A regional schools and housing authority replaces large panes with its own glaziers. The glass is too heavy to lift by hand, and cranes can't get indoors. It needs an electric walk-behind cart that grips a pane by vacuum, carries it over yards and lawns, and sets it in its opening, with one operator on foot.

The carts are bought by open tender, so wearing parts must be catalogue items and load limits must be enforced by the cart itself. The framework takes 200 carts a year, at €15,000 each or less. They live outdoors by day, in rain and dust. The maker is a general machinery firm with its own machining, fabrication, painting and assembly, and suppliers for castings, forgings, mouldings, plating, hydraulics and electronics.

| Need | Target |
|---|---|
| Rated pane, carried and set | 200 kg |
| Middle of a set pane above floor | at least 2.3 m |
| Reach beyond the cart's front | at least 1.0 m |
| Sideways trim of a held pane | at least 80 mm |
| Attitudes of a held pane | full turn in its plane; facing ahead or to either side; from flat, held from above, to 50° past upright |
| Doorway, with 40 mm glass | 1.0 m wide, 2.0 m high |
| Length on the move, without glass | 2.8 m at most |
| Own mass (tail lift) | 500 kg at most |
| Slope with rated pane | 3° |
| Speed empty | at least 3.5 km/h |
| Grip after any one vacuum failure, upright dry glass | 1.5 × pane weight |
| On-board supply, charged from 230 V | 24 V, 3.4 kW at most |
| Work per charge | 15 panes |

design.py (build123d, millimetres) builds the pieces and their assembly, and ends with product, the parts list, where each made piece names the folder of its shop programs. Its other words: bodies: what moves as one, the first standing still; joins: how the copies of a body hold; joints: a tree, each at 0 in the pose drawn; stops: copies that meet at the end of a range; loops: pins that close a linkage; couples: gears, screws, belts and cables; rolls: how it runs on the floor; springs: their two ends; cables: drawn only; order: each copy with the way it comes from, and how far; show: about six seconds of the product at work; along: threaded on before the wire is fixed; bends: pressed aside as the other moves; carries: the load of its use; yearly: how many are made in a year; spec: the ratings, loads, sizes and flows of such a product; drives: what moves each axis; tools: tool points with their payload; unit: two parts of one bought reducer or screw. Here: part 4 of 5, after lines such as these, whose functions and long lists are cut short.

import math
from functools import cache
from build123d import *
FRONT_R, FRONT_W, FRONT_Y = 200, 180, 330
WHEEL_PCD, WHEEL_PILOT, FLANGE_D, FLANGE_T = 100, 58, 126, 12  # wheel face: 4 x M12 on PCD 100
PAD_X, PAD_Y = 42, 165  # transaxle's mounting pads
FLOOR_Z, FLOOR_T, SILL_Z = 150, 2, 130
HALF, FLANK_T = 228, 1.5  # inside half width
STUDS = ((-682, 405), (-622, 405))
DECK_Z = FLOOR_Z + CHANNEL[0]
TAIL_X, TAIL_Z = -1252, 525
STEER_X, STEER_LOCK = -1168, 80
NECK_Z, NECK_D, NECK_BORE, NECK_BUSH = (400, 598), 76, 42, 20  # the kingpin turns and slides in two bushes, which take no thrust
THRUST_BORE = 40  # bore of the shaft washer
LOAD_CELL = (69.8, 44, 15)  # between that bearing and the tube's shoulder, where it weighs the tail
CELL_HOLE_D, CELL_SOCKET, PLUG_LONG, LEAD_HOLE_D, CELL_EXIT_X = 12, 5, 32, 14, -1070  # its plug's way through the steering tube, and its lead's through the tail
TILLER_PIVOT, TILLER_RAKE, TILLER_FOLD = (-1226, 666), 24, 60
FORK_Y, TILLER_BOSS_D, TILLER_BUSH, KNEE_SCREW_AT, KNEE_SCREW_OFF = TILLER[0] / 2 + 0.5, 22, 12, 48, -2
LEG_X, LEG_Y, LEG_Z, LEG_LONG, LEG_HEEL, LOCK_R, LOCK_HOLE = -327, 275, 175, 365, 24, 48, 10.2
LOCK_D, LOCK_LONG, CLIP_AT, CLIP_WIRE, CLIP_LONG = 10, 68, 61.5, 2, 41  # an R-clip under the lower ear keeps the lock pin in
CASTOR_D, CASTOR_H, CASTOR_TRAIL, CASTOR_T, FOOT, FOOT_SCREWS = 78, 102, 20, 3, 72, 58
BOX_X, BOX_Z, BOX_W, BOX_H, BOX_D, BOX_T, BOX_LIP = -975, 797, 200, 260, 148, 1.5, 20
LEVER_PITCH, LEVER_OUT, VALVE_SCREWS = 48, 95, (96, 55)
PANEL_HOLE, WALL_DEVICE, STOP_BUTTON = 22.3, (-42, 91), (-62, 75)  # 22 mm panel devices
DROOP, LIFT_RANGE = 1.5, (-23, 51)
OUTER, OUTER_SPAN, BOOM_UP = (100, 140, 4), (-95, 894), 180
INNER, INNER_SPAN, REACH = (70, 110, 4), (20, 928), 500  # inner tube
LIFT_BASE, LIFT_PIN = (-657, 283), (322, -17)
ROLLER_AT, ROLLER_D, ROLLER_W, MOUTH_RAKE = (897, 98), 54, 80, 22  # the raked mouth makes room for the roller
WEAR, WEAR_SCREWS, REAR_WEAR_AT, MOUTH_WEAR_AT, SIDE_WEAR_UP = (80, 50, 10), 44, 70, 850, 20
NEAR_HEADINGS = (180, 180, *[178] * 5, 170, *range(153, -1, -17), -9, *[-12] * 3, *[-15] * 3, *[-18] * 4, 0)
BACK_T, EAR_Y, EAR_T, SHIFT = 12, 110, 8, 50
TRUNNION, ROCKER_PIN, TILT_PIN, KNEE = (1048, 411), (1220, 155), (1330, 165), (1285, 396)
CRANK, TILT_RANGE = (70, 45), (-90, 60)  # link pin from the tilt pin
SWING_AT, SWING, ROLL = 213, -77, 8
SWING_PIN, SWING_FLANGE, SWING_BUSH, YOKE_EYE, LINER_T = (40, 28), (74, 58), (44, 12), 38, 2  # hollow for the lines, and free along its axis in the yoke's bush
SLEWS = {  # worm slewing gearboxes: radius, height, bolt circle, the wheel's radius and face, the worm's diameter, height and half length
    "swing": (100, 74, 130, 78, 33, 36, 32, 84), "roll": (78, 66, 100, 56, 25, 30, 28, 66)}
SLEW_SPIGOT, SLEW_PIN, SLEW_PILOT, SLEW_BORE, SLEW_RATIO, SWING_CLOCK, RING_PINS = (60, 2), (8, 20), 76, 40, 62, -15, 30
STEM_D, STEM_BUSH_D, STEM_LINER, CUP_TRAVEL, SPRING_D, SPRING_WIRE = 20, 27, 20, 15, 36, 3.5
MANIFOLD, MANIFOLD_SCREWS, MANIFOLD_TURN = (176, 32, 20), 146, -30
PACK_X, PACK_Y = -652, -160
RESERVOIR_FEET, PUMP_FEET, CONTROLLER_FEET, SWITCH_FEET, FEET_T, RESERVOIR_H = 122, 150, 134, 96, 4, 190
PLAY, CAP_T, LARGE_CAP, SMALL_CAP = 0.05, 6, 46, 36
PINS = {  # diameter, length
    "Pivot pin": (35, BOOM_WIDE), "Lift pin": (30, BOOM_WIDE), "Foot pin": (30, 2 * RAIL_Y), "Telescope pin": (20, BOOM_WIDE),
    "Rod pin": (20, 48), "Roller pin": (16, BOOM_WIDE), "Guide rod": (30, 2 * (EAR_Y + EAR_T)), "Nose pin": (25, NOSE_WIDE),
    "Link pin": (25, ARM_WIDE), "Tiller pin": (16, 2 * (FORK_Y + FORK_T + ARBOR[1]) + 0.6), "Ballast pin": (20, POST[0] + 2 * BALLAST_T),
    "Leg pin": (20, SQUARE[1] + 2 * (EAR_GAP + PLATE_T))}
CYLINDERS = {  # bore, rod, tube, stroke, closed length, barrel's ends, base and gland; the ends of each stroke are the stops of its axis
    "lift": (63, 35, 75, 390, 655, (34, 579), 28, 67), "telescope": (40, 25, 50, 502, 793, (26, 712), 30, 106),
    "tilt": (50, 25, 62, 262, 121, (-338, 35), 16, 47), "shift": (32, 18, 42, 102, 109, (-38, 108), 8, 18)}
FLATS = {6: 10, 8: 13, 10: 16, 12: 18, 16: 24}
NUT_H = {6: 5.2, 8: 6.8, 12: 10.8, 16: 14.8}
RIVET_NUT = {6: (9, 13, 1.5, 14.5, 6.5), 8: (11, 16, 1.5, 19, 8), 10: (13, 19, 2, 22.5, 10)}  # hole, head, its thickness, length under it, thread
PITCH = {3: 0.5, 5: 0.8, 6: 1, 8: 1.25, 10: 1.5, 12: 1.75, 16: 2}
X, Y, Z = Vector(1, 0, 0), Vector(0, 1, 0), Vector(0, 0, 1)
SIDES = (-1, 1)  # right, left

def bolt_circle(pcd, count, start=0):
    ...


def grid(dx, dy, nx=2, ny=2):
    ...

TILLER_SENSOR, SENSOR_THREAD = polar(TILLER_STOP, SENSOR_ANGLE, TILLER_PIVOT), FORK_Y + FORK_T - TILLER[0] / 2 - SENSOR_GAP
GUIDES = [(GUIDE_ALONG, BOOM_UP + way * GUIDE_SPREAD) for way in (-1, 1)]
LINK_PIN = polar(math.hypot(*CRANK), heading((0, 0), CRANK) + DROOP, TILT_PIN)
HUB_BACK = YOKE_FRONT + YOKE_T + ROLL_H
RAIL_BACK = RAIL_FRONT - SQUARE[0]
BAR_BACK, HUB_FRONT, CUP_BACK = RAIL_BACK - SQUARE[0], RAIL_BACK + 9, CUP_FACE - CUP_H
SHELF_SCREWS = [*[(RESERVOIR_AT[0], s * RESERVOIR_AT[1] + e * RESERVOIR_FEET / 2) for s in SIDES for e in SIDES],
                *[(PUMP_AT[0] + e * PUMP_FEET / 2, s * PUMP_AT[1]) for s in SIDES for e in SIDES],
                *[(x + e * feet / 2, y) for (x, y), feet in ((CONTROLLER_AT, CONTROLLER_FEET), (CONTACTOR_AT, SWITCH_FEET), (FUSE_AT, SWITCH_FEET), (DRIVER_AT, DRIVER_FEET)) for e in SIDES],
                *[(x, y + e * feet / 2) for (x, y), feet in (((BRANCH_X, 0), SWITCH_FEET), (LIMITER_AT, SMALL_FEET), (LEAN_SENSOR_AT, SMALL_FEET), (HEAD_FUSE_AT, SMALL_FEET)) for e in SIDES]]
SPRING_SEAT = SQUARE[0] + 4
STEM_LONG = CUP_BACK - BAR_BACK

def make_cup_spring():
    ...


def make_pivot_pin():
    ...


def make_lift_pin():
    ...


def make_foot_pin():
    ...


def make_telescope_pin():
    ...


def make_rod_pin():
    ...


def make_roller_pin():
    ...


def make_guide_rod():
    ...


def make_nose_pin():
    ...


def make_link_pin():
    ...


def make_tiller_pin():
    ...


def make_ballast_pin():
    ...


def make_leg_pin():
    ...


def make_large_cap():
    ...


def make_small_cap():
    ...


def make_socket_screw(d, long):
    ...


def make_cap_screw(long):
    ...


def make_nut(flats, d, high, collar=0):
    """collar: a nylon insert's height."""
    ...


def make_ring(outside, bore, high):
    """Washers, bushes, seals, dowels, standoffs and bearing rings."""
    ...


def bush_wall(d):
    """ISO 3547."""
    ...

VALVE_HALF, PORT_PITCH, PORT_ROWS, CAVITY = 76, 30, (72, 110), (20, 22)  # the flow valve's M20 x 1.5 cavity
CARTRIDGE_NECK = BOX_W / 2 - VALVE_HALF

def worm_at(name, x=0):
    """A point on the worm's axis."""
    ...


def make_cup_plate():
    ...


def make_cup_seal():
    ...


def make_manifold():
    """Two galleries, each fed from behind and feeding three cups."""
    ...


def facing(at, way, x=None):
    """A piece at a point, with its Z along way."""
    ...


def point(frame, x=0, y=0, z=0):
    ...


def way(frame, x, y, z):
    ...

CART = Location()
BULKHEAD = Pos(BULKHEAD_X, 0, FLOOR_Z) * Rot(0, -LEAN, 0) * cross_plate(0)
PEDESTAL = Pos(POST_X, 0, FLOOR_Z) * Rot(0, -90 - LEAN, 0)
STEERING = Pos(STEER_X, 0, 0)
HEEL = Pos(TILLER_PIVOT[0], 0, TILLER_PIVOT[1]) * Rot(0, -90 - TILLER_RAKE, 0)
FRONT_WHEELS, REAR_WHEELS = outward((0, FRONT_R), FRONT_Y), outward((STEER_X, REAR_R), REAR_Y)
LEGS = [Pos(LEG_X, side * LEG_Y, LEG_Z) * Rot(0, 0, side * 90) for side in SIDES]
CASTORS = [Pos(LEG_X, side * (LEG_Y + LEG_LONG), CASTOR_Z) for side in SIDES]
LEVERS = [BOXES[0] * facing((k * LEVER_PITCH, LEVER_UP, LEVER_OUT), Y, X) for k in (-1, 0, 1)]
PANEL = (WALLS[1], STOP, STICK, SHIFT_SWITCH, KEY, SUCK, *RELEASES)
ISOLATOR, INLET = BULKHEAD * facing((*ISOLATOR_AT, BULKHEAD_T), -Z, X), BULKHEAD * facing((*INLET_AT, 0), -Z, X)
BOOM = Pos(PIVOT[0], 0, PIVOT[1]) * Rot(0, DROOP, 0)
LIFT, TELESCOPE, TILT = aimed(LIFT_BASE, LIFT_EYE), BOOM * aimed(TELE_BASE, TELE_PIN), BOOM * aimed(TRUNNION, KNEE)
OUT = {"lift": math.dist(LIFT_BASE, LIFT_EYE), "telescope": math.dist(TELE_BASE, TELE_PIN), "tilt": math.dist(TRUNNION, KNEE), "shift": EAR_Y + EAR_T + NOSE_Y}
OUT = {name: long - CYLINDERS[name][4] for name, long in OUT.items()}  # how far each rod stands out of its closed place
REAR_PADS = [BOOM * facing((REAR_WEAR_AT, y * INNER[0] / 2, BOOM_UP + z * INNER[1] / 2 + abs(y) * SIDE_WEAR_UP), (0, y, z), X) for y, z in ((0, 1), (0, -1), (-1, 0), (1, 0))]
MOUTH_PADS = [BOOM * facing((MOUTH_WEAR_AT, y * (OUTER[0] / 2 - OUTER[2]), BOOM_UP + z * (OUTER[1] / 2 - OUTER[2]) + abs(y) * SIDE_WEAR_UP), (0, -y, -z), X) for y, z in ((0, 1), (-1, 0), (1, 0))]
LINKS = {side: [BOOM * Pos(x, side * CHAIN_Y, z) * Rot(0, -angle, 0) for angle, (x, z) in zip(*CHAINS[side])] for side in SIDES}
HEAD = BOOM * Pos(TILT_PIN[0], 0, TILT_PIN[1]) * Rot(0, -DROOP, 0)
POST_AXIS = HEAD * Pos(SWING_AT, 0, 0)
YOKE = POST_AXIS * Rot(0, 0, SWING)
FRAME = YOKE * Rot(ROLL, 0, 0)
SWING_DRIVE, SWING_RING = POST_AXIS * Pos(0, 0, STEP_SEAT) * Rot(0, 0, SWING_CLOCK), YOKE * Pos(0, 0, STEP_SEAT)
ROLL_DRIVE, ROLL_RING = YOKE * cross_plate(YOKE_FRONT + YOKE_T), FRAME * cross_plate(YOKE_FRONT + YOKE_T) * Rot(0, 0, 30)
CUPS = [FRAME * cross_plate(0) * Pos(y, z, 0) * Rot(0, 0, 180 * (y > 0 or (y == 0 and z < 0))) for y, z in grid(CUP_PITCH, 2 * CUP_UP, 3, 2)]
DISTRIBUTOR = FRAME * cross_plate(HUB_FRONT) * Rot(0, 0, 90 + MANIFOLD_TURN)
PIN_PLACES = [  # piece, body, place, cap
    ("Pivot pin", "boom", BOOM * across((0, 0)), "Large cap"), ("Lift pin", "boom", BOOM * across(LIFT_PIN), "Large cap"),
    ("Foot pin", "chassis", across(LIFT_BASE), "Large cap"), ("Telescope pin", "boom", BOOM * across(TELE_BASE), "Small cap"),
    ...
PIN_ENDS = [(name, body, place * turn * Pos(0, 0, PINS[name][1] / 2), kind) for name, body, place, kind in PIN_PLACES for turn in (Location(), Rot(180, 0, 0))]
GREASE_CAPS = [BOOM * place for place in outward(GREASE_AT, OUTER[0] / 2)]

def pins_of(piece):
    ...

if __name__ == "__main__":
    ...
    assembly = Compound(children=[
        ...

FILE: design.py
        *[cup * Pos(0, 0, BAR_BACK + SPRING_SEAT) * make_cup_spring() for cup in CUPS],  # Cup spring
        *[cup * Pos(0, 0, BAR_BACK - 3) * make_ring(30, 17, 3) for cup in CUPS],  # Stem washer
        *[cup * facing((0, 0, BAR_BACK - 3), -Z) * make_nut(FLATS[16], 16, NUT_H[16], 4.8) for cup in CUPS],  # Stem nut
        *[cup * Pos(0, 0, CUP_BACK) * make_cup_plate() for cup in CUPS],  # Cup plate
        *[cup * Pos(0, 0, CUP_BACK) * make_cup_seal() for cup in CUPS],  # Cup seal
        DISTRIBUTOR * make_manifold(),  # Manifold-1
        *[DISTRIBUTOR * Pos(x, y, MANIFOLD[2]) * make_socket_screw(5, 30) for x, y in bolt_circle(MANIFOLD_SCREWS, 2)],  # Manifold screw

        *[place * make_pivot_pin() for place in pins_of("Pivot pin")],  # Pivot pin
        *[place * make_lift_pin() for place in pins_of("Lift pin")],  # Lift pin
        *[place * make_foot_pin() for place in pins_of("Foot pin")],  # Foot pin
        *[place * make_telescope_pin() for place in pins_of("Telescope pin")],  # Telescope pin
        *[place * make_rod_pin() for place in pins_of("Rod pin")],  # Rod pin
        *[place * make_roller_pin() for place in pins_of("Roller pin")],  # Roller pin
        *[place * make_guide_rod() for place in pins_of("Guide rod")],  # Guide rod
        *[place * make_nose_pin() for place in pins_of("Nose pin")],  # Nose pin
        *[place * make_link_pin() for place in pins_of("Link pin")],  # Link pin
        *[place * make_tiller_pin() for place in pins_of("Tiller pin")],  # Tiller pin
        *[place * make_ballast_pin() for place in pins_of("Ballast pin")],  # Ballast pin
        *[place * make_leg_pin() for place in pins_of("Leg pin")],  # Leg pin
        *[place * make_large_cap() for _, _, place, kind in PIN_ENDS if kind == "Large cap"],  # Large cap
        *[place * make_small_cap() for _, _, place, kind in PIN_ENDS if kind == "Small cap"],  # Small cap
        *[place * Pos(0, 0, CAP_T) * make_cap_screw(20) for _, _, place, _ in PIN_ENDS],  # Cap screw
    ])


# The product

YELLOW, DARK, ZINC = "#fbb117 paint", "#39424d paint", "zinc steel"
MILD, STRONG, SHEET, PIN_STEEL = "mild steel S235", "structural steel S355", "steel DC01", "alloy steel 42CrMo4"


def made(material, finish, *names, **more):
    return {name: {"folder": name.lower().replace(" ", "_").replace("-", "_"), "material": material, "finish": finish, **more} for name in names}


def standard(sold_as, *names, finish=ZINC):
    return {name: {"bought": sold_as, "finish": finish} for name in names}


def unit(sold_as, parts):
    """parts: name: (material, finish, grams, threads ...)"""
    return {name: {"bought": sold_as, "material": material, "finish": finish, "grams": grams, **({"threads": threads} if threads else {})} for name, (material, finish, grams, *threads) in parts.items()}


def thread(d, at, along, long, male=False, pitch=None):
    return {"male": male, "d": d, "pitch": pitch or PITCH[d], "from": list(at), "to": list(Vector(at) + along * long)}


def copies(name, first, last=None):
    return [f"{name}-{k}" for k in (range(first, last + 1) if last else range(1, first + 1))]


NECK, WALL_NECK = thread(22, (0, 0, 0), -Z, 14, True, 1.5), thread(22, (0, 0, 0), Z, 14, True, 1.5)


def slewing_unit(name, rating, motor, housing_g, ring_g, worm_g, motor_g):
    high, pcd = SLEWS[name.lower()][1:3]
    return unit(f"worm slewing gearbox {SLEW_RATIO}:1, {rating}, self-locking, sealed, with 24 V {motor} bevel-planetary gear motor and built-in limit switches",
                {f"{name} housing": ("cast iron", YELLOW, housing_g, *[thread(10, (*p, 0), Z, 18) for p in bolt_circle(pcd, 6, 30)]),
                 f"{name} ring": ("steel", "blackened steel", ring_g, *[thread(10, (*p, high), -Z, 20) for p in bolt_circle(pcd, 6)]),
                 f"{name} worm": ("steel", "ground steel", worm_g), f"{name} motor": ("steel", "black paint", motor_g)})


def cylinder_unit(name, words, barrel_g, rod_g, *threads):
    bore, rod_d, _, stroke = CYLINDERS[name.lower()][:4]
    return unit(f"hydraulic cylinder {bore}/{rod_d} x {stroke}, {words}, 180 bar", {f"{name} barrel": ("steel", "black paint" if name == "Telescope" else DARK, barrel_g), f"{name} rod": ("steel, hard chromed", "chrome", rod_g, *threads)})


def rivet_nut_unit(name, d, sheet, grams):
    long, threaded = RIVET_NUT[d][3:]
    return unit(f"blind rivet nut M{d}, flat head, sheet {sheet}, steel", {name: ("steel", ZINC, grams, thread(d, (0, 0, threaded - long), -Z, threaded))})


def bush_unit(name, d, long):
    wall = bush_wall(d)
    return unit(f"wrapped composite bush {d} x {d + 2 * wall:g} x {long}", {name: ("mild steel strip with sintered bronze and PTFE lining", "bronze", round(math.pi * (d + wall) * wall * long * 0.0078))})


pieces = {
    **made(MILD, YELLOW, "Floor pan", "Backing plate", "Bumper", "Shelf", "Battery pan", "Bulkhead", "Flank", "Post cap", "Boom cap", "Right tray", "Left tray",
           "Leg plate", "Foot", "Saddle", "Hub plate"),
    **made(STRONG, YELLOW, "Rail", "Keel", "Cross member", "Outrigger", "Axle arm", "Pedestal", "Pivot boss", "Tail", "Steering tube", "Leg ear", "Leg", "Ankle", "Outer boom", "Cheek", "Left cheek",
           "Lift lug", "Roller lug", "Rocker", "Arm boss", "Curved link", "Head back", "Head web", "Head roof", "Head step", "Yoke roof", "Yoke floor", "Yoke front", "Frame rail", "Rung",
           "Cup bar", "Cup arm"),
    **made("structural steel S690QL", YELLOW, "Head plate", "Upright"),
    **made(STRONG, DARK, "Inner boom", "Back plate", "Rib", "Tie plate", "Ear", "Rod lug", "Right nose plate", "Left nose plate", "Guide sleeve", "Quadrant", "Tiller fork", "Tiller heel", "Tiller boss", "Tiller stem"),
    **made(MILD, DARK, "Ballast", "Right ledge", "Left ledge", "Filler", "Battery clamp"),
    **made("aluminium 5052-H32", DARK, "Hood rear", "Hood crown", "Hood shoulder", "Hood slope", "Hood nose", "Hood front"),
    **made(SHEET, DARK, "Wheel guard", "Box shell", "Box floor", "Valve top", "Control top", "Valve lid", "Control lid",
           "Control shell", "Control floor"),
    **made(PIN_STEEL, ZINC, *[name for name in PINS if name != "Guide rod"]),
    **made(PIN_STEEL, "chrome", "Guide rod"),
    **made(PIN_STEEL, "blackened steel", "Trunnion"),
    **made("steel C45", ZINC, "Kingpin", "Rear axle", "Wheel hub", "Roller", "Swing pin"),
    **made("steel C45", ZINC, "Cup stem", threads=[thread(16, (0, 0, -2.5), -Z, 23, True), thread(16, (0, 0, STEM_LONG + 3), Z, 16.5, True)]),
    **made("free-cutting steel 11SMnPb30", ZINC, "Large cap", "Small cap", "Hub spacer", "Link spacer"),
    **made(MILD, ZINC, "U-bolt"),
    **made(SHEET, ZINC, "Pad shim"), **made("acetal (POM)", "black plastic", "Spring arbor"),
    **made("steel C45", ZINC, "Stem bush"),
    **made("aluminium 6061-T6", "black anodised aluminium", "Frame hub"),
    **made("spring steel", ZINC, "Cup spring"), **made("spring steel", "black paint", "Tiller spring"),
    **made("FR4", "green", "Relay board"),
    **made("foam", "black rubber", "Lid gasket"),

    **standard("ISO10642 M8x20", "Cap screw", finish="blackened steel"), **standard("ISO10642 M8x10", "Grease screw"),
    **standard("ISO7380 M6x12", "Hood screw", "Valve screw", "Mouth screw", "Chain screw"), **standard("ISO7380 M6x12", "Pad screw"), **standard("ISO7380 M6x50", "Grip screw"),
    **standard("ISO7380 M6x20", "Panel screw"), **standard("ISO7380 M6x30", "Clamp screw"), **standard("ISO4762 M6x20", "Castor screw"), **standard("ISO4762 M6x16", "Swing screw"),
    **standard("ISO7380 M6x40", "Knee screw"), **standard("ISO4762 M10x30", "Step screw"),
    **standard("ISO4017 M10x20", "Axle bolt"), **standard("ISO4017 M12x16", "Wheel bolt"), **standard("ISO4017 M12x20", "Quadrant bolt"),
    **standard("ISO4762 M3x8", "Board screw"), **standard("ISO4762 M5x10", "Shelf screw", "Sensor screw"), **standard("ISO4762 M5x30", "Manifold screw"), **standard("ISO4762 M6x12", "Trunnion screw"),
    **standard("ISO4762 M8x25", "Box screw"), **standard("ISO4762 M8x16", "Flank screw", "Shift screw", "Leg screw"), **standard("ISO4762 M8x20", "Frame screw"),
    **standard("ISO4762 M5x8", "Earth screw"), **standard("ISO4762 M10x25", "Stop screw", "Slew screw", "Rod screw"), **standard("ISO4762 M10x45", "Hub screw"),
    **standard("TAPPING 4.2x9.5", "Lid screw"), **standard("ROD M8x250", "Tie rod"), **standard("ISO4026 M8x16", "Axle screw"), **standard("INSERT M6x8", "Pad insert", finish="brass"),
    **standard("ISO4032 M8", "Tie nut", "Saddle nut"), **standard("ISO7040 M16", "Axle nut", "Stem nut"),
    **standard("ISO7089 M16", "Stem washer"), **standard("ISO7040 M6", "Grip nut", "Knee nut", "Castor nut"),
    **standard("CLINCH M6", "Clinch nut", "Tray nut"), **standard("CLINCH M5", "Shelf nut"), **standard("STANDOFF M3x18", "Standoff"), **standard("BEARING 6204", "Hub bearing outer", "Hub bearing inner", finish="ground steel"),
    **rivet_nut_unit("Rivet nut", 8, "3-5.5", 7), **rivet_nut_unit("Stop nut", 10, "3.5-6", 11), **rivet_nut_unit("Lid nut", 6, "0.5-3", 4),
    **unit("large washer ISO 7093, 13 x 37 x 3", {"Quadrant washer": ("steel", ZINC, 22)}),
    **unit("serrated lock washer DIN 6798 A, 5.3 x 10 x 0.6", {"Earth lock washer": ("spring steel", ZINC, 0.3)}),
    **unit("crimp ring terminal M5, 1.5 mm2", {"Earth lug": ("copper, tinned", "nickel", 1)}),
    **unit("steel spacer 6.2 x 8 x 5", {"Pad sleeve": ("steel", ZINC, 1)}),
    **unit("slide pad 80 x 50 x 10, acetal, two counterbored holes for M6 with spacers", {"Wear pad": ("acetal (POM)", "white plastic", 54)}),
    **unit("slide pad 80 x 50 x 10, acetal, two holes for M6 inserts", {"Mouth pad": ("acetal (POM)", "white plastic", 55)}),
    **unit("hardened dowel pin 10 m6 x 120, steel, ISO 8734", {"Tiller peg": ("hardened steel", "ground steel", 74)}),
    **unit("hardened dowel pin 10 m6 x 50, steel, ISO 8734", {"Tiller stop": ("hardened steel", "ground steel", 31)}),
    **unit("hardened dowel pin 10 m6 x 60, steel, ISO 8734", {"Leg stop": ("hardened steel", "ground steel", 37)}),
    **unit("rubber edge trim for 1.5 mm sheet, 480 long", {"Hose trim": ("rubber EPDM", "black rubber", 14)}),
    **unit("rubber edge trim for 1.5 mm sheet, 345 long", {"Wire trim": ("rubber EPDM", "black rubber", 10)}),
    **unit("small washer ISO 7092, 17 x 28 x 2.5", {"Axle washer": ("steel", ZINC, 8)}),
    **unit("lock nut M22x1.5", {"Panel nut": ("brass", "nickel", 7, thread(22, (0, 0, 0), Z, 5, pitch=1.5))}),
    **unit("lock nut G1/4", {"Gauge nut": ("brass", "brass", 4, thread(13.16, (0, 0, 0), Z, 5, pitch=1.337))}),
    **unit("thrust ball bearing 51208, 40 x 68 x 19", {"Thrust race": ("bearing steel 100Cr6", "ground steel", 106.4), "Thrust seat": ("bearing steel 100Cr6", "ground steel", 103.6),
                                                       "Thrust balls": ("bearing steel 100Cr6 balls in a pressed steel cage", "bright steel", 70)}),
    **unit("shaft seal 55 x 70 x 8", {"Kingpin seal": ("rubber NBR", "black rubber", 20)}),
    **unit("rubber grommet 55 x 47 x 1.5", {"Grommet": ("rubber EPDM", "black rubber", 12)}),
    **unit("rubber grommet 14 x 6 x 4", {"Tail grommet": ("rubber EPDM", "black rubber", 3)}),
    **unit("rubber sleeve grommet 28 x 24 x 35", {"Pin liner": ("rubber EPDM", "black rubber", 8)}),
    **standard("GLAND M12", "Cable gland", finish="black plastic"),
    **unit("membrane cable entry plate 150 x 40, snap-in, IP65", {"Entry plate": ("rubber EPDM", "black rubber", 35)}),
    **unit("twin tube clamp for 2 x 8 mm, DIN 3015", {"Tube clamp": ("PP", "#e9e2c4 plastic", 11)}),
    **unit("slotted spring pin ISO 8752 8 x 20, heavy duty", {"Slew pin": ("spring steel", "blackened steel", 5)}),
    **unit("lock pin 10 x 68 with knob and 2.5 cross hole, stainless", {"Lock pin": ("stainless steel 304", "stainless steel", 65)}),
    "Lock clip": {"bought": "R-clip 2 mm, for 8 to 10 mm pin, DIN11024, zinc-plated", "material": "spring steel", "finish": ZINC, "grams": 2.4, "flexible": True},
    **bush_unit("Pivot bush", 35, 30), **bush_unit("Roller bush", 16, 20), **bush_unit("Guide bush", 30, 30), **bush_unit("Arm bush", 25, 25), **bush_unit("Link bush", 25, 20), **bush_unit("Stem liner", STEM_D, STEM_LINER),
    **bush_unit("Swing bush", SWING_PIN[0], SWING_BUSH[1]), **bush_unit("Kingpin bush", THRUST_BORE, NECK_BUSH), **bush_unit("Tiller bush", PINS["Tiller pin"][0], TILLER_BUSH),

    **unit("transaxle with motor 24 V 1000 W, 30:1 gearbox with differential and spring brake, 4 x M12 on PCD 100",
           {"Transaxle": ("aluminium", "grey paint", 8000, *[thread(10, (x, y, DECK_Z - FRONT_R), -Z, 24) for x, y in grid(2 * PAD_X, 2 * PAD_Y)]),
            "Traction motor": ("steel", "black paint", 6200), "Traction brake": ("steel", ZINC, 1500),
            "Half shaft": ("steel", ZINC, 2500, *[thread(12, (*p, 0), -Z, FLANGE_T) for p in bolt_circle(WHEEL_PCD, 4)])}),
    **unit("wheel with tubeless turf tyre 16x7.50-8, 10 ply, 600 kg", {"Front rim": ("steel", "#b4b9be paint", 2400), "Front tyre": ("rubber NR", "#3a3a3c rubber", 3900)}),
    **unit("wheel with tubeless turf tyre 15x5.00-8, 250 kg", {"Rear rim": ("steel", "#b4b9be paint", 1900), "Rear tyre": ("rubber NR", "#3a3a3c rubber", 2300)}),
    **unit("hub cap 50", {"Hub cap": ("PP", "black plastic", 20)}),
    **unit("swivel castor, top plate 72 x 72, 78 x 26 polyurethane, 120 kg", {"Castor plate": ("steel", ZINC, 200), "Castor fork": ("steel", "black paint", 190), "Castor wheel": ("polyurethane", "#f0a41c plastic", 130)}),
    **unit("tiller head 24 V with thumb throttle, horn and belly switch", {"Tiller head": ("PA6-GF30", "#33373b plastic", 1300), "Belly switch": ("PA6", "#d0301e plastic", 70), "Throttle": ("PA6", "#e8641c plastic", 15)}),

    **cylinder_unit("Lift", "cross tubes for 30 mm pins, counterbalance valve", 8400, 5600),
    **cylinder_unit("Telescope", "cross tubes for 20 mm pins, double check valve", 5200, 3200),
    **cylinder_unit("Tilt", "trunnion collar and fork for 25 mm pins, double counterbalance valve", 4700, 2700),
    **cylinder_unit("Shift", "flange mounted", 1400, 400, thread(10, (CYLINDERS["shift"][4], 0, 0), -X, 22)),
    **unit("hydraulic power pack 24 V 2 kW, 2 cm3 gear pump, 160 bar relief valve, starter relay, 4 l tank, filled",
           {"Power pack": ("steel", "black paint", 15500, *[thread(8, (x - PACK_X, -HALF - PACK_Y, z - FLOOR_Z), Y, 20) for x, z in STUDS])}),
    **unit("spool valve 3 x 4/3, spring centred, with a changeover switch for each way of each lever, one 24 V solenoid section, 1 l/min bypass regulators for tilt and side shift, G1/4",
           {"Spool valve": ("cast iron", "black paint", 5900, thread(CAVITY[0], (-VALVE_HALF, *WALL_DEVICE), X, CAVITY[1] + 3, pitch=1.5),
                            *[thread(6, (side * VALVE_SCREWS[0] / 2, BOX_H / 2, VALVE_SCREWS[1]), -Y, 16) for side in SIDES]),
            "Valve lever": ("steel", "black plastic", 35, thread(8, (0, 0, 11), -Z, 15))}),
    **unit("screw-in lever handle M8 with boot", {"Lever handle": ("steel", "black plastic", 30, thread(8, (0, 0, 11), -Z, 12, True))}),
    **unit("three-way flow regulator cartridge M20x1.5 with knob, 0.5 to 5 l/min, surplus to tank, 210 bar",
           {"Flow valve": ("steel", ZINC, 280, thread(CAVITY[0], (0, 0, -CARTRIDGE_NECK), -Z, CAVITY[1], True, 1.5))}),
    **slewing_unit("Swing", "module 2.5, 1000 N m, holding 5500 N m", "200 W 100:1", 5600, 7000, 1000, 2500),
    **slewing_unit("Roll", "module 1.8, 400 N m, holding 2000 N m", "150 W 50:1", 3400, 2900, 550, 2300),
    **unit("cable chain 25 x 38, pitch 35, with end brackets", {"Chain link": ("PA6-GF30", "#24272a plastic", 20), "Chain end": ("PA6-GF30", "#24272a plastic", 25)}),

    **unit("vacuum cup 250 for glass, M16, with filter and push-in elbow", {"Cup plate": ("aluminium", "aluminium", 950, thread(16, (0, 0, 0), Z, 24)), "Cup seal": ("rubber NBR", "#d3d9da rubber", 520)}),
    **unit("vacuum manifold 2 x 3 ways with push-in fittings and cocks", {"Manifold": ("aluminium", "aluminium", 320)}),
    **unit("diaphragm vacuum pump 24 V 40 W, 30 l/min, -85 kPa", {"Vacuum pump": ("aluminium", "black paint", 1100)}),
    **unit("vacuum reservoir 1.2 l, G1/4", {"Reservoir": ("aluminium", "aluminium", 550, thread(13.16, (0, 0, RESERVOIR_H + 6), -Z, 14, pitch=1.337))}),
    **unit("vacuum valve block 24 V 5 W: check valve, filter, switch -60/-75 kPa, alarm contact, bistable 3/2 solenoid valve, -1 kPa switch on the cups' side", {"Vacuum block": ("aluminium", "aluminium", 320, thread(13.16, (0, 0, 0), -Z, 10, True, 1.337))}),
    **unit("vacuum dial 50 mm, -1 to 0 bar, rear stud G1/4", {"Gauge": ("steel", "white paint", 94, thread(13.16, (0, 0, 0), -Z, 13, True, 1.337))}),

    **unit("sealed lead-acid battery 12 V 100 Ah, M8 terminals", {"Battery": ("ABS", "#2b2d30 plastic", 28500)}),
    **unit("battery charger 230 V to 24 V 15 A, double insulated, with input fuse and drive interlock", {"Charger": ("aluminium", "aluminium", 1700, *[thread(8, (x - PACK_X, 0, 0), Y, 20) for x, _ in STUDS])}),
    **unit("programmable traction controller 24 V 120 A with brake output, tiller and enable inputs and a creep mode, IP65", {"Traction controller": ("aluminium", "black plastic", 700)}),
    **unit("main contactor 24 V 200 A", {"Contactor": ("PA6-GF30", "black plastic", 450)}),
    **unit("fuse 200 A in its holder", {"Main fuse": ("PA6-GF30", "black plastic", 120)}),
    **unit("fuse 20 A in its holder", {"Branch fuse": ("PA6-GF30", "black plastic", 110)}),
    **unit("blade fuse 20 A in its holder", {"Head fuse": ("PA6-GF30", "black plastic", 35)}),
    **unit("two-channel reversing DC motor driver 24 V, 15 A current limit, soft start and stop, switch inputs, IP65", {"Motor driver": ("aluminium", "black anodised aluminium", 280)}),
    **unit("ring load cell 70 x 44 x 15, 3 kN, 0.2%, safe to 9 kN, IP67, M8 socket in its side",
           {"Load cell": ("stainless steel 304", "stainless steel", 220, thread(8, (LOAD_CELL[0] / 2, 0, LOAD_CELL[2] / 2), -X, CELL_SOCKET, pitch=1))}),
    **unit("moulded sensor plug M8x1, 4 poles, IP67", {"Cell plug": ("TPU", "black plastic", 6, thread(8, (0, 0, 0), Z, CELL_SOCKET, True, 1))}),
    **unit("inclinometer 24 V 0.5 W, -90 to +90 degrees, 4 to 20 mA, IP67", {"Angle sensor": ("PA6-GF30", "black plastic", 50)}),
    **unit("inclinometer for level mounting, 24 V 0.5 W, -10 to +10 degrees, 4 to 20 mA, IP67", {"Lean sensor": ("PA6-GF30", "black plastic", 50)}),
    **unit("programmable load limiter 24 V 1 W, load cell and two angle inputs, three limit relays, IP65", {"Load limiter": ("ABS", "grey plastic", 90)}),
    **unit("inductive proximity switch M8x1, 24 V, PNP, 2 mm, with lock nut", {"Tiller switch": ("brass", "nickel", 15, thread(8, (0, 0, 0), Z, SENSOR_THREAD, True, 1))}),
    **unit("battery isolator switch 24 V 250 A", {"Isolator": ("PA6-GF30", "red plastic", 180, WALL_NECK)}),
    **unit("panel mains inlet 230 V 6 A, IP67", {"Mains inlet": ("PA6", "black plastic", 30, NECK)}),
    **unit("emergency stop button 22 mm, 40 mm head, twist release, 2 NC", {"Stop button": ("PA6", "red plastic", 45, NECK)}),
    **unit("push button 22 mm, momentary, 1 NO", {"Push button": ("PA6", "green plastic", 30, NECK)}),
    **unit("shrouded push button 22 mm, momentary, 1 NO", {"Release button": ("PA6", "yellow plastic", 35, NECK)}),
    **unit("joystick switch 22 mm, 4 ways, spring return", {"Joystick": ("PA6", "black plastic", 70, NECK)}),
    **unit("selector switch 22 mm, 3 positions, spring return", {"Shift switch": ("PA6", "black plastic", 35, NECK)}),
    **unit("key switch 22 mm, 3 positions, spring return from the third, 2 NO", {"Key switch": ("zinc", "chrome", 55, NECK)}),
    **unit("flashing buzzer 22 mm, 6 to 24 V, 0.5 W", {"Alarm": ("PC", "red plastic", 20, NECK)})}


def some(**counts):
    """Hood_screw=8 gives Hood screw-1 to 8; a pair gives the first and the last."""
    return [name for piece, n in counts.items() for name in copies(piece.replace("_", " "), *(n if isinstance(n, tuple) else (n,)))]


def nth(k, **counts):
    """The k-th set, from 0, where each set has so many copies of each piece."""
    return some(**{piece: (k * n + 1, (k + 1) * n) for piece, n in counts.items()})


def pin_sets():
    """Each pin with its body, place and two ends (cap, screw, way out)."""
    count, sets = {"Small cap": len(GREASE_CAPS)}, {}

    def following(piece):
        count[piece] = count.get(piece, 0) + 1
        return f"{piece}-{count[piece]}"

    for piece, body, place, kind in PIN_PLACES:
        sets[following(piece)] = body, place, [(following(kind), following("Cap screw"), way(place, 0, 0, end)) for end in (1, -1)]
    return sets


PIN_SETS = pin_sets()
HANDS = ("right", "left")
CHAIN_LINKS = len(NEAR_HEADINGS) - 2
HOOD = some(Hood_rear=1, Hood_crown=1, Hood_shoulder=1, Hood_slope=1, Hood_nose=1, Hood_front=1)
INNER_BOOM = some(Inner_boom=1, Back_plate=1, Rib=2, Tie_plate=1, Ear=2, Rod_lug=2, Right_ledge=1, Left_ledge=1, Pad_shim=(4, 7), Wear_pad=4, Pad_sleeve=8, Pad_screw=8)

# The telescope cylinder is pinned at both ends but never swings, so its barrel and rod ride on the two booms
bodies = {
    "chassis": ["Floor pan-1"],
    **{f"{hand} wheel": nth(k, Half_shaft=1, Front_rim=1, Front_tyre=1, Hub_cap=1, Wheel_bolt=4) for k, hand in enumerate(HANDS)},
    "steering": some(Kingpin=1, Thrust_race=1, Thrust_balls=1, Rear_axle=1, Hub_bearing_inner=4, Hub_spacer=2, Axle_washer=2, Axle_nut=2, Quadrant=1, Tiller_fork=2, Tiller_stop=1, Tiller_peg=1,
                     Axle_screw=1, Quadrant_washer=1, Quadrant_bolt=1, Spring_arbor=2, Tiller_spring=2, Tiller_switch=1),
    **{f"{hand} rear wheel": nth(k, Wheel_hub=1, Hub_bearing_outer=2, Rear_rim=1, Rear_tyre=1) + nth(k + 2, Wheel_bolt=4) for k, hand in enumerate(HANDS)},
    "tiller": some(Tiller_heel=1, Tiller_stem=1, Tiller_head=1, Belly_switch=1, Throttle=2, Grip_screw=1, Grip_nut=1, Knee_screw=1, Knee_nut=1, Tiller_boss=1, Tiller_bush=2, Tiller_peg=(2, 2)),
    **{f"{hand} {body}": nth(k, **parts) for k, hand in enumerate(HANDS) for body, parts in (
        ("leg", dict(Leg=1, Ankle=1, Foot=1, Castor_plate=1, Castor_screw=4, Castor_nut=4)), ("lock", dict(Lock_pin=1)), ("clip", dict(Lock_clip=1)),
        ("castor", dict(Castor_fork=1)), ("castor wheel", dict(Castor_wheel=1)))},
    **{f"{name} lever": nth(k, Valve_lever=1, Lever_handle=1) for k, name in enumerate(("tilt", "telescope", "lift"))},
    "boom": some(Outer_boom=1, Boom_cap=1, Cheek=1, Left_cheek=1, Lift_lug=2, Roller_lug=2, Right_tray=1, Left_tray=1, Tray_nut=2, Pad_shim=3, Mouth_pad=3, Pad_insert=6, Mouth_screw=6, Small_cap=2, Grease_screw=2, Telescope_barrel=1)
    + some(Angle_sensor=1, Sensor_screw=2) + nth(0, Chain_end=1, Chain_screw=1) + nth(2, Chain_end=1, Chain_screw=1),
    "lift barrel": ["Lift barrel-1"], "lift rod": ["Lift rod-1"], "roller": some(Roller=1, Roller_bush=2),
    "inner boom": INNER_BOOM + some(Telescope_rod=1, Shift_barrel=1, Shift_screw=2, Tube_clamp=1, Clamp_screw=1) + nth(1, Chain_end=1, Chain_screw=1) + nth(3, Chain_end=1, Chain_screw=1),
    "nose": some(Right_nose_plate=1, Left_nose_plate=1, Guide_sleeve=2, Guide_bush=4, Shift_rod=1, Rod_screw=1, Trunnion=2, Trunnion_screw=8),
    "tilt barrel": ["Tilt barrel-1"], "tilt rod": ["Tilt rod-1"], "rocker": some(Rocker=2, Arm_boss=1, Arm_bush=2), "curved link": some(Curved_link=1, Link_bush=2),
    "head": some(Head_plate=2, Arm_boss=(2, 2), Arm_bush=(3, 4), Link_spacer=2, Head_back=1, Head_web=1, Upright=1, Head_roof=1, Head_step=1, Swing_pin=1, Pin_liner=1, Swing_screw=4, Swing_housing=1, Swing_motor=1,
                 Step_screw=6, Slew_pin=2),
    "swing worm": ["Swing worm-1"], "roll worm": ["Roll worm-1"],
    "yoke": some(Swing_ring=1, Yoke_roof=1, Swing_bush=1, Yoke_floor=1, Yoke_front=1, Roll_housing=1, Roll_motor=1, Slew_screw=12, Slew_pin=(3, 4)),
    "frame": some(Roll_ring=1, Frame_hub=1, Hub_screw=6, Hub_plate=1, Frame_screw=6, Frame_rail=2, Rung=4, Cup_bar=2, Cup_arm=2, Saddle=4, Saddle_nut=16, Stem_bush=6, Stem_liner=12, Cup_spring=6, Manifold=1, Manifold_screw=2)
    + copies("U-bolt", 8),
    **{f"cup {k + 1}": nth(k, Cup_stem=1, Stem_washer=1, Stem_nut=1, Cup_plate=1, Cup_seal=1) for k in range(6)},
    **{f"{hand} link {n}": [f"Chain link-{k * CHAIN_LINKS + n}"] for k, hand in enumerate(HANDS) for n in range(1, CHAIN_LINKS + 1)}}
for name, (body, _, ends) in PIN_SETS.items():
    bodies[body] += [name, *[part for end in ends for part in end[:2]]]


def joined(how, firsts, seconds):
    return [[a, b, how] for a in firsts for b in seconds]


def paired(how, firsts, seconds):
    """Each of the first to its share of the second."""
    return [[firsts[k * len(firsts) // len(seconds)], b, how] for k, b in enumerate(seconds)]


# Welds are MAG fillets, but the hood's and the boxes' seams are TIG welded and ground. Screws without a lock nut go in with medium thread locker.
joins = [
    *joined("weld", ["Floor pan-1"], some(Pedestal=1, Bulkhead=1, Keel=2, Rail=2, Cross_member=1, Flank=2)),
    *joined("weld", ["Bulkhead-1"], some(Pedestal=1, Keel=2, Flank=2)),
    *paired("weld", some(Rail=2), some(Keel=2)), *paired("weld", some(Rail=2), some(Outrigger=2)), *paired("weld", some(Outrigger=2), some(Backing_plate=2)),
    *joined("weld", some(Cross_member=1), some(Rail=2, Axle_arm=2)), *joined("weld", some(Bumper=1, Shelf=1), some(Axle_arm=2)), *joined("weld", some(Battery_pan=1), some(Rail=2)),
    *joined("weld", some(Bumper=1), some(Flank=2)), *joined("weld", some(Pedestal=1), some(Post_cap=1, Pivot_boss=1, Tail=1, Filler=1)), *joined("weld", some(Tail=1), some(Post_cap=(2, 2), Steering_tube=1)),
    *paired("weld", some(Flank=2), some(Wheel_guard=2)), *joined("weld", some(Shelf=1), some(Wheel_guard=2, Bumper=1)), *paired("weld", HOOD[:-1], HOOD[1:]),
    *joined("weld", some(Quadrant=1), some(Tiller_fork=2)), *joined("weld", some(Tiller_heel=1), some(Tiller_boss=1, Tiller_stem=1)),
    *paired("weld", some(Leg_plate=2), some(Leg_ear=4)), *paired("weld", some(Leg=2), some(Ankle=2)), *paired("weld", some(Ankle=2), some(Foot=2)),
    *joined("weld", some(Box_shell=1), some(Box_floor=1, Valve_top=1)), *joined("weld", some(Control_shell=1), some(Control_floor=1, Control_top=1)),
    *joined("weld", some(Outer_boom=1), some(Boom_cap=1, Cheek=1, Left_cheek=1, Lift_lug=2, Roller_lug=2)), *paired("weld", some(Right_tray=1, Left_tray=1), some(Cheek=1, Left_cheek=1)),
    *paired("weld", some(Right_tray=1, Left_tray=1), some(Lift_lug=2)), *paired("weld", some(Right_tray=1, Left_tray=1), some(Roller_lug=2)),
    *joined("weld", some(Back_plate=1), some(Inner_boom=1, Ear=2, Rod_lug=2, Right_ledge=1, Left_ledge=1)),
    *joined("weld", some(Rib=2), some(Back_plate=1, Tie_plate=1, Ear=2)), *joined("weld", some(Tie_plate=1), some(Ear=2)),
    *joined("weld", some(Guide_sleeve=2), some(Right_nose_plate=1, Left_nose_plate=1)), *paired("weld", some(Arm_boss=2), some(Rocker=2, Head_plate=2)),
    *joined("weld", some(Upright=1, Head_back=1, Head_web=1, Head_step=1, Head_roof=1), some(Head_plate=2)),
    *joined("weld", some(Upright=1, Head_back=1), some(Head_web=1, Head_step=1)), ["Upright-1", "Head roof-1", "weld"],
    *joined("weld", some(Yoke_front=1), some(Yoke_roof=1, Yoke_floor=1)),
    *joined("weld", some(Frame_rail=2), some(Rung=4)), *joined("weld", some(Hub_plate=1), some(Rung=(2, 3))), *paired("weld", some(Frame_rail=2), some(Cup_arm=2)),

    *[[f"Flank-{k % 2 + 1}", name, "press"] for k, name in enumerate(copies("Clinch nut", 8))], *joined("press", some(Control_shell=1), some(Standoff=6, Lid_nut=6)),
    *joined("press", some(Pedestal=1), some(Rivet_nut=8)), *paired("press", some(Rail=2), some(Rivet_nut=(9, 10))), ["Tail-1", "Stop nut-1", "press"],
    *paired("press", some(Right_tray=1, Left_tray=1), some(Tray_nut=2)), *paired("press", some(Mouth_pad=3), some(Pad_insert=6)),
    *joined("snap", some(Box_floor=1), some(Hose_trim=1, Wire_trim=1)), ["Control floor-1", "Entry plate-1", "snap"], ["Control shell-1", "Lid gasket-1", "glue"],
    *joined("press", some(Head_step=1, Swing_housing=1), some(Slew_pin=2)), *joined("press", some(Yoke_floor=1, Swing_ring=1), some(Slew_pin=(3, 4))),
    *joined("press", some(Shelf=1), some(Shelf_nut=len(SHELF_SCREWS))),
    *joined("press", some(Steering_tube=1), some(Kingpin_bush=2, Kingpin_seal=1)), *joined("press", some(Kingpin=1), some(Rear_axle=1, Thrust_race=1)), *paired("press", some(Wheel_hub=2), some(Hub_bearing_outer=4)),
    *joined("press", some(Tiller_fork=2), some(Tiller_stop=1, Tiller_peg=1)), ["Tiller heel-1", "Tiller peg-2", "press"], *joined("press", some(Tiller_boss=1), some(Tiller_bush=2)),
    *[[ear, stop, "press"] for k in (0, 1) for ear in nth(k, Leg_ear=2) for stop in nth(k, Leg_stop=2)],
    *paired("press", some(Half_shaft=2), some(Hub_cap=2)), *joined("press", some(Pivot_boss=1), some(Pivot_bush=2)), *joined("press", some(Roller=1), some(Roller_bush=2)),
    *paired("press", some(Guide_sleeve=2), some(Guide_bush=4)), *paired("press", some(Arm_boss=2), some(Arm_bush=4)), *joined("press", some(Curved_link=1), some(Link_bush=2)),
    ["Yoke roof-1", "Swing bush-1", "press"], *paired("press", ["Cup bar-1", *some(Cup_arm=2), "Cup bar-2"], ["Stem bush-1", *some(Stem_bush=(3, 5))]),
    *[[f"Stem bush-{k % 6 + 1}", name, "press"] for k, name in enumerate(copies("Stem liner", 12))],
    ["Cup bar-1", "Stem bush-2", "press"], ["Cup bar-2", "Stem bush-6", "press"], *joined("snap", some(Bulkhead=1), some(Grommet=2)),
    ["Shelf-1", "Grommet-3", "snap"], ["Tail-1", "Tail grommet-1", "snap"], ["Swing pin-1", "Pin liner-1", "press"]]


def hinge(name, on, moves, frame, axis, limits=None, **more):
    return {"name": name, "type": "hinge", "on": on, "moves": moves, "at": point(frame), "axis": way(frame, *axis), **({"range": list(limits)} if limits else {}), **more}


def slide(name, on, moves, frame, axis, limits, **more):
    return {**hinge(name, on, moves, frame, axis, limits, **more), "type": "slide"}


def loop(a, b, frame):
    return {"between": [a, b], "at": point(frame), "axis": way(frame, *Y)}


def on_boom(at):
    return BOOM * Pos(at[0], 0, at[1])

def stroke(name):
    return -OUT[name], CYLINDERS[name][3] - OUT[name]


def link_body(hand, n):
    return "boom" if n == 0 else "inner boom" if n > CHAIN_LINKS else f"{hand} link {n}"


TILLER_DOWN = {"tiller": 40}  # let go, the tiller rises to its stop, or to the raised boom's tail, and its switch keeps all drives off
# The operator keeps the frame clear of hood and tyres by eye: the last degrees of lift and tilt downward need the boom run out.
joints = [
    hinge("lift", "chassis", "boom", BOOM, -Y, LIFT_RANGE, after=TILLER_DOWN),
    slide("telescope", "boom", "inner boom", BOOM * Pos(MOUTH_WEAR_AT, 0, BOOM_UP), X, (0, REACH)),
    slide("side shift", "inner boom", "nose", on_boom(GUIDES[0]), Y, (-SHIFT, SHIFT)),
    hinge("tilt", "nose", "head", HEAD, -Y, TILT_RANGE),
    hinge("swing", "head", "yoke", POST_AXIS, Z, (-90 - SWING, 90 - SWING)),
    hinge("rotation", "yoke", "frame", FRAME * Pos(HUB_BACK, 0, 0), X, (-180 - ROLL, 180 - ROLL)),
    hinge("swing worm", "head", "swing worm", SWING_DRIVE * Pos(worm_at("swing")), X), hinge("roll worm", "yoke", "roll worm", ROLL_DRIVE * Pos(worm_at("roll")), X),
    hinge("lift barrel", "chassis", "lift barrel", LIFT, Y), slide("lift rod", "lift barrel", "lift rod", LIFT, X, stroke("lift")),
    hinge("tilt barrel", "nose", "tilt barrel", TILT, Y), slide("tilt rod", "tilt barrel", "tilt rod", TILT, X, stroke("tilt")),
    hinge("rocker", "nose", "rocker", on_boom(ROCKER_PIN), Y), hinge("curved link", "head", "curved link", on_boom(LINK_PIN), Y), hinge("roller", "boom", "roller", on_boom(ROLLER_AT), Y),
    hinge("steering", "chassis", "steering", STEERING * Pos(0, 0, TAIL_Z), Z, (-STEER_LOCK, STEER_LOCK), holds_by="hand", after=TILLER_DOWN),
    hinge("tiller", "steering", "tiller", HEEL, -Y, (0, TILLER_FOLD)),
    # The valve's own springs centre its levers
    *[hinge(f"{name} lever", "chassis", f"{name} lever", place, X, (-15, 15), holds_by="hand") for name, place in zip(("tilt", "telescope", "lift"), LEVERS)],
    *[slide(f"cup {k + 1}", "frame", f"cup {k + 1}", place * Pos(0, 0, RAIL_BACK), -Z, (0, CUP_TRAVEL)) for k, place in enumerate(CUPS)]]
loops = [loop("lift rod", "boom", on_boom(LIFT_PIN)), loop("curved link", "rocker", on_boom(KNEE)), loop("tilt rod", "rocker", on_boom(KNEE))]
stops = [*[{"joint": "steering", "at": at, "between": ["Quadrant-1", "Stop screw-1"]} for at in (-STEER_LOCK, STEER_LOCK)],
         *[{"joint": "tiller", "at": at, "between": ["Tiller heel-1", stop]} for at, stop in ((0, "Tiller peg-1"), (TILLER_FOLD, "Tiller stop-1"))]]
for k, (hand, side) in enumerate(zip(HANDS, SIDES)):
    joints += [
        hinge(f"{hand} wheel", "chassis", f"{hand} wheel", FRONT_WHEELS[k], side * Z), hinge(f"{hand} rear wheel", "steering", f"{hand} rear wheel", REAR_WHEELS[k], side * Z),
        slide(f"{hand} clip", "chassis", f"{hand} clip", LEGS[k] * Pos(LOCK_R, 0, PINS["Leg pin"][1] / 2 - CLIP_AT), X, (0, 30), loose=True),
        slide(f"{hand} lock", "chassis", f"{hand} lock", LEGS[k] * Pos(LOCK_R, 0, 0), Z, (0, 80), loose=True, after={f"{hand} clip": 30}),
        hinge(f"{hand} leg", "chassis", f"{hand} leg", LEGS[k], side * Z, (0, 90), holds_by=[f"Lock pin-{k + 1}", f"Leg-{k + 1}"]),
        hinge(f"{hand} castor", f"{hand} leg", f"{hand} castor", CASTORS[k], Z),
        hinge(f"{hand} castor wheel", f"{hand} castor", f"{hand} castor wheel", CASTORS[k] * Pos(-CASTOR_TRAIL, 0, CASTOR_D / 2 - CASTOR_H), Y),
        *[hinge(link_body(hand, n), link_body(hand, n - 1), link_body(hand, n), LINKS[side][n], Y, (-30, 30), limp=True) for n in range(2, CHAIN_LINKS + 1)],
        hinge(link_body(hand, 1), "boom", link_body(hand, 1), LINKS[side][1], Y, (0, 25), holds_by="load")]
    loops.append(loop(link_body(hand, CHAIN_LINKS), "inner boom", LINKS[side][-1]))
    stops += [{"joint": f"{hand} leg", "at": at, "between": [f"Leg-{k + 1}", stop]} for at, stop in zip((0, 90), nth(k, Leg_stop=2))]

# The cylinders work at 160 bar: peak is their weaker side, but for the lift its pushing side, on their shortest lever, and rated leaves 8% for friction.
# Lift and telescope take up to 5 l/min; tilt and side shift are held to 1 l/min by their own regulators.
# The slewing drives give 62 x 0.37 (worm) times 0.64 N m x 100 x 0.7 (swing) or 0.48 N m x 50 x 0.75 (roll); their driver limits them to 15 A.
# The wheels' speed is that of the empty cart: while suction is on, the controller creeps at 0.2 m/s (57 degrees a second).
drives = [
    {"joint": "lift", "by": ["Lift barrel-1", "Lift rod-1"], "rated": 11500, "peak": 12500, "speed": 5, "brake": True},
    {"joint": "telescope", "by": ["Telescope barrel-1", "Telescope rod-1"], "rated": 11000, "peak": 12000, "speed": 60, "brake": True},
    {"joint": "side shift", "by": ["Shift barrel-1", "Shift rod-1"], "rated": 8000, "peak": 8700, "speed": 30, "brake": True},
    {"joint": "tilt", "by": ["Tilt barrel-1", "Tilt rod-1"], "rated": 1540, "peak": 1680, "speed": 8, "brake": True},
    {"joint": "swing", "by": ["Swing motor-1", "Swing worm-1"], "rated": 1000, "peak": 1350, "speed": 3, "brake": True},
    {"joint": "rotation", "by": ["Roll motor-1", "Roll worm-1"], "rated": 400, "peak": 700, "speed": 6, "brake": True},
    *[{"joint": f"{hand} wheel", "by": ["Traction motor-1", f"Half shaft-{k + 1}"], "rated": 80, "peak": 240, "speed": 320, "brake": True} for k, hand in enumerate(HANDS)]]


# Order of assembly. Each weldment is bored and coated before bushes, nuts and pins go into it

def put(names, out, travel, frame=CART):
    return {"put": [names] if isinstance(names, str) else names, "from": way(frame, *out), "travel": travel}


def from_both_sides(names, travel):
    """The first half from the right, the second from the left."""
    return [put(names[:len(names) // 2], -Y, travel), put(names[len(names) // 2:], Y, travel)]


def by_turns(names, travel):
    """Right and left in turn."""
    return from_both_sides(names[0::2] + names[1::2], travel)


def group(name, first, *steps):
    return {"group": name, "steps": [{"put": [first] if isinstance(first, str) else first}, *steps]}


def pinned(*names):
    steps = []
    for name in names:
        _, place, ends = PIN_SETS[name]
        steps.append(put(name, Z, PINS[name.rpartition("-")[0]][1] + 10, place))
        steps += [put(part, out, travel) for cap_copy, screw, out in ends for part, travel in ((cap_copy, 8), (screw, 22))]
    return steps


def panel_fitted(name, nut, frame, deep=50):
    return [put(name, Z, deep, frame), put(f"Panel nut-{nut}", -Z, deep, frame)]


chassis_order = [
    {"put": ["Floor pan-1"]}, put("Pedestal-1", Z, 30), put("Bulkhead-1", Z, 30, BULKHEAD), put(some(Keel=2), X + Z, 60), *from_both_sides(some(Rail=2), 200),
    put("Cross member-1", Z, 100), *from_both_sides(some(Outrigger=2), 200), *from_both_sides(some(Backing_plate=2), 30), put(some(Axle_arm=2), Z, 30), put("Bumper-1", X, 30),
    put("Battery pan-1", Z, 60), group("shelf", "Shelf-1", put(some(Shelf_nut=len(SHELF_SCREWS)), -Z, 10)), put("@shelf", Z, 30),
    group("tail", "Tail-1", put("Post cap-2", -X, 10), put("Steering tube-1", Z, 210)), put("@tail", -X, 30), put("Post cap-1", X, 10, PEDESTAL),
    put("Pivot boss-1", -Y, 110), put("Filler-1", X, 30),
    *[step for k, side in enumerate(SIDES) for step in (group(f"flank {k + 1}", nth(k, Flank=1), put(nth(k, Wheel_guard=1), -side * Y, 10), put(some(Clinch_nut=8)[k::2], -side * Y, 10)), put(f"@flank {k + 1}", side * Y, 30))],
    *from_both_sides(some(Rivet_nut=8), 25), put(some(Rivet_nut=(9, 10)), Z, 480), put("Stop nut-1", Z, 30), *[put(name, Y, 20) for name in some(Earth_lock_washer=1, Earth_lug=1, Earth_screw=1)],
    *by_turns(some(Pivot_bush=2), 35), put(some(Grommet=2), -Z, 20, BULKHEAD), put("Cable gland-1", Z, 15), put("Tail grommet-1", -Z, 15), put("Grommet-3", Z, 20)]

running_gear_order = [
    put(some(Transaxle=1, Traction_motor=1, Traction_brake=1, Half_shaft=2), -Z, 130), put(some(Axle_bolt=4), Z, 70),
    *[step for k, side in enumerate(SIDES) for step in (put(nth(k, Front_rim=1, Front_tyre=1), side * Y, 130), put(nth(k, Wheel_bolt=4), side * Y, 100), put(nth(k, Hub_cap=1), side * Y, 100))],
    put("Kingpin bush-1", -Z, 75), put("Kingpin bush-2", Z, 30), put("Load cell-1", -Z, 55), put("Cell plug-1", X, 15),
    group("kingpin", "Kingpin-1", put("Rear axle-1", -Y, 170), put("Axle screw-1", -Z, 20), put("Kingpin seal-1", Z, 220), put(some(Thrust_race=1, Thrust_balls=1, Thrust_seat=1), Z, 210)),
    put("@kingpin", -Z, 220), put("Stop screw-1", Z, 30),
    *[step for k, side in enumerate(SIDES) for step in (
        group(f"hub {k + 1}", nth(k, Wheel_hub=1), put(nth(2 * k, Hub_bearing_outer=1, Hub_bearing_inner=1), -side * Y, 20), put(nth(k, Hub_spacer=1), side * Y, 70),
              put(nth(2 * k + 1, Hub_bearing_outer=1, Hub_bearing_inner=1), side * Y, 20)),
        put(f"@hub {k + 1}", side * Y, 110), put(nth(k, Axle_washer=1), side * Y, 30), put(nth(k, Axle_nut=1), side * Y, 30),
        put(nth(k, Rear_rim=1, Rear_tyre=1), side * Y, 120), put(nth(k + 2, Wheel_bolt=4), side * Y, 80))],
    group("quadrant", "Quadrant-1", put(some(Tiller_fork=2), Z, 20), put(some(Tiller_stop=1, Tiller_peg=1), -Y, 95)), put("@quadrant", Z, 20), put("Quadrant washer-1", Z, 10), put("Quadrant bolt-1", Z, 25),
    group("tiller", "Tiller heel-1", put("Tiller boss-1", Y, 40), put("Tiller stem-1", Z, 20), *by_turns(some(Tiller_bush=2), 15), put("Tiller peg-2", -Y, 85),
          put("Knee screw-1", -Y, 45), put("Knee nut-1", Y, 15), put(some(Tiller_head=1, Belly_switch=1, Throttle=2), Z, 50), put("Grip screw-1", -Y, 60), put("Grip nut-1", Y, 25)),
    put("@tiller", X, 80, HEEL), put("Tiller switch-1", Y, 15), *by_turns(some(Spring_arbor=2), 45), *by_turns(some(Tiller_spring=2), 45), *pinned("Tiller pin-1"),
    *from_both_sides(some(Ballast=2), 30), *pinned(*some(Ballast_pin=2)),
    *[step for k, side in enumerate(SIDES) for step in (
        group(f"leg bracket {k + 1}", nth(k, Leg_plate=1), put(nth(k, Leg_ear=2), side * Y, 20), put(nth(k, Leg_stop=2), Z, 65)),
        put(f"@leg bracket {k + 1}", side * Y, 30), put(nth(k, Leg_screw=4), side * Y, 25),
        group(f"leg {k + 1}", nth(k, Foot=1), put(nth(k, Ankle=1), Z, 20), put(nth(k, Leg=1), Z, 60), put(nth(k, Castor_plate=1, Castor_fork=1, Castor_wheel=1), -Z, 25),
              put(nth(k, Castor_screw=4), Z, 25), put(nth(k, Castor_nut=4), -Z, 15)),
        put(f"@leg {k + 1}", side * Y, 100), *pinned(f"Leg pin-{k + 1}"), put(nth(k, Lock_pin=1), Z, 80), put(nth(k, Lock_clip=1), side * Y, 30))]]

equipment_order = [
    put(some(Lift_barrel=1, Lift_rod=1), X, 80, LIFT), *pinned("Foot pin-1"),
    put("Isolator-1", Z, 60, BULKHEAD), put("Panel nut-1", Z, 55, ISOLATOR), *panel_fitted("Mains inlet-1", 2, INLET, 35),
    put("Power pack-1", Z, 520), put("Charger-1", -Y, 60), *from_both_sides(some(Flank_screw=4), 20),
    put(some(Reservoir=2, Vacuum_pump=2, Traction_controller=1, Contactor=1, Main_fuse=1, Branch_fuse=1, Head_fuse=1, Motor_driver=1, Load_limiter=1, Lean_sensor=1), Z, 360),
    put(some(Shelf_screw=len(SHELF_SCREWS)), Z, 12), put(some(Vacuum_block=2), Z, 15),
    group("valve box", "Box shell-1", put("Box floor-1", -Z, 10), put("Valve top-1", Z, 10), put("Hose trim-1", -Z, 10), put("Wire trim-1", -Z, 10)), put("@valve box", -Y, 30),
    group("control box", "Control shell-1", put("Control floor-1", -Z, 30), put("Control top-1", Z, 30), put(some(Standoff=6, Lid_nut=6), Y, 25), put("Entry plate-1", -Z, 10), put("Lid gasket-1", Y, 10)),
    put("@control box", Y, 30), *from_both_sides(some(Box_screw=8), 30),
    {"put": some(Spool_valve=1, Valve_lever=3), "path": [[0, 0, -26], [0, -160, 0]]}, put(some(Valve_screw=2), Z, 15), put(some(Lever_handle=3), Z, 20), put("Flow valve-1", -X, 55),
    put("Relay board-1", Y, 150), put(some(Board_screw=6), Y, 12),
    *[step for k, name in enumerate(some(Alarm=1, Stop_button=1, Joystick=1, Shift_switch=1)) for step in panel_fitted(name, 3 + k, PANEL[k])], put(some(Gauge=2), Z, 20), put(some(Gauge_nut=2), -Z, 15),
    group("control lid", "Control lid-1", *[step for k, name in enumerate(some(Key_switch=1, Push_button=1, Release_button=2), 4) for step in panel_fitted(name, 3 + k, PANEL[k])]),
    put("Valve lid-1", -Y, 10), put(some(Lid_screw=6), -Y, 12), put("@control lid", Y, 55), put(some(Panel_screw=6), Y, 25)]

DRAWN_OUT = {name: [200 * v for v in way(BOOM, *X)] for name in INNER_BOOM}
boom_order = [
    group("inner boom", "Inner boom-1", put("Back plate-1", X, 20, BOOM), put(some(Rib=2), X, 20, BOOM), put("Tie plate-1", X, 20, BOOM), *from_both_sides(some(Ear=2), 20),
          put(some(Rod_lug=2, Right_ledge=1, Left_ledge=1), -X, 20, BOOM),
          *[put(part, Z, 15, place) for k, place in enumerate(REAR_PADS) for part in (f"Pad shim-{k + 4}", nth(k, Wear_pad=1), nth(k, Pad_sleeve=2), nth(k, Pad_screw=2))]),
    group("boom", "Outer boom-1", put("Boom cap-1", -X, 30, BOOM), *by_turns(some(Cheek=1, Left_cheek=1, Lift_lug=2, Roller_lug=2), 20), *from_both_sides(some(Right_tray=1, Left_tray=1), 30), put(some(Tray_nut=2), -Z, 10, BOOM),
          put("@inner boom", X, 920, BOOM),
          *[step for k, place in enumerate(MOUTH_PADS) for step in (
              group(f"mouth pad {k + 1}", nth(k, Mouth_pad=1), put(nth(k, Pad_insert=2), -Z, 12, place), put(nth(k, Pad_shim=1), -Z, 5, place)), {**put(f"@mouth pad {k + 1}", X, 120, BOOM), "aside": DRAWN_OUT})],
          group("roller", "Roller-1", *by_turns(some(Roller_bush=2), 25)), {**put("@roller", -Z, 150, BOOM), "aside": DRAWN_OUT}, *pinned("Roller pin-1"),
          *[put(nth(k, Mouth_screw=2), -Z, 15, place) for k, place in enumerate(MOUTH_PADS)], *by_turns(some(Small_cap=2), 10), *by_turns(some(Grease_screw=2), 12),
          put(some(Telescope_barrel=1, Telescope_rod=1), -Z, 150, BOOM), *pinned("Telescope pin-1", "Rod pin-1")),
    put("@boom", Z, 200), *pinned("Pivot pin-1", "Lift pin-1"), put("Angle sensor-1", Y, 10), put(some(Sensor_screw=2), Y, 25),
    group("nose", "Right nose plate-1", put(some(Guide_sleeve=2), Y, 30), put("Left nose plate-1", Y, 30), *by_turns(some(Guide_bush=4), 35)),
    put("@nose", X, 120, BOOM), *pinned(*some(Guide_rod=2)), put(some(Shift_barrel=1, Shift_rod=1), -Y, 180), put(some(Shift_screw=2), -Y, 20), put("Rod screw-1", Y, 90),
    put("Tube clamp-1", -Y, 10), put("Clamp screw-1", -Y, 35),
    group("rocker", "Rocker-1", put("Arm boss-1", Y, 20), put("Rocker-2", Y, 20), *by_turns(some(Arm_bush=2), 30)), put("@rocker", Z, 320, BOOM), *pinned("Nose pin-1"),
    put(some(Tilt_barrel=1, Tilt_rod=1), Z, 100, BOOM), *from_both_sides(some(Trunnion=2), 25), *from_both_sides(some(Trunnion_screw=8), 15),
    group("curved link", "Curved link-1", put(some(Link_bush=2), -Y, 25)), put("@curved link", X, 90, BOOM), *pinned("Link pin-1")]

head_order = [
    group("yoke", "Yoke front-1", put(some(Yoke_roof=1, Yoke_floor=1), -X, 20, YOKE), put("Swing bush-1", Z, 20), put(some(Roll_housing=1, Roll_worm=1, Roll_ring=1, Roll_motor=1), X, 20, YOKE),
          put(some(Slew_screw=6), -X, 30, YOKE), put(some(Slew_pin=(3, 4)), -Z, 15), put(some(Swing_housing=1, Swing_worm=1, Swing_ring=1, Swing_motor=1), -Z, 20), put(some(Slew_screw=(7, 12)), Z, 30)),
    group("head", "Head plate-1", put(["Arm boss-2", "Head back-1"], Y, 20), put("Head web-1", Y, 60), put("Head plate-2", Y, 20), put("Upright-1", X, 80), put("Head step-1", -Z, 20), put("Head roof-1", Z, 20),
          *by_turns(some(Arm_bush=(3, 4)), 30), {"put": ["@yoke"], "path": [[0, 0, SLEW_SPIGOT[1] + 0.5], [240, 0, 0]]},
          put("Swing pin-1", Z, 30), put("Pin liner-1", Z, 40), put(some(Swing_screw=4), Z, 20), put(some(Slew_pin=2), -Z, 25), put(some(Step_screw=6), -Z, 30)),
    put("@head", X, 160), put(some(Link_spacer=2), Z, 70), *pinned("Nose pin-2", "Link pin-2"),
    put("Frame hub-1", X, 10, FRAME), put(some(Hub_screw=6), X, 95, FRAME),
    group("frame", "Frame rail-1", put(some(Rung=4), Z, 20, FRAME), put("Frame rail-2", Z, 20, FRAME), put(some(Hub_plate=1, Cup_arm=2), -X, 20, FRAME), put(some(Cup_bar=2), -X, 20, FRAME),
          put(copies("U-bolt", 8), X, 120, FRAME), put(some(Saddle=4), -X, 25, FRAME), put(some(Saddle_nut=16), -X, 20, FRAME), put(some(Stem_bush=6), X, 100, FRAME), put(some(Stem_liner=6), -X, 25, FRAME), put(some(Stem_liner=(7, 12)), X, 25, FRAME),
          put(some(Cup_spring=6), X, 50, FRAME), put(some(Cup_stem=6), X, 130, FRAME), put(some(Stem_washer=6), -X, 30, FRAME), put(some(Stem_nut=6), -X, 30, FRAME),
          *[put(nth(k, Cup_plate=1, Cup_seal=1), X, 30, FRAME) for k in range(6)]),
    put("@frame", X, 80, FRAME), put(some(Frame_screw=6), X, 25, FRAME), put("Manifold-1", X, 50, FRAME), put(some(Manifold_screw=2), X, 35, FRAME)]

closing_order = [
    put(some(Chain_end=4), Z, 30, BOOM), put(some(Chain_screw=4), Z, 35, BOOM), *[{"put": some(Chain_link=2 * CHAIN_LINKS)[k::2], "in_place": "opened"} for k in (0, 1)],
    put(some(Tie_rod=2), Z, 420), put(some(Battery=2), Z, 450), put("Battery clamp-1", Z, 30), put(some(Tie_nut=2), Z, 25),
    group("hood", HOOD[0], *[put(name, X, 20) for name in HOOD[1:]]), {"put": ["@hood"], "path": [[0, 0, 40], [1150, 0, 0]]}, *by_turns(some(Hood_screw=8), 15)]
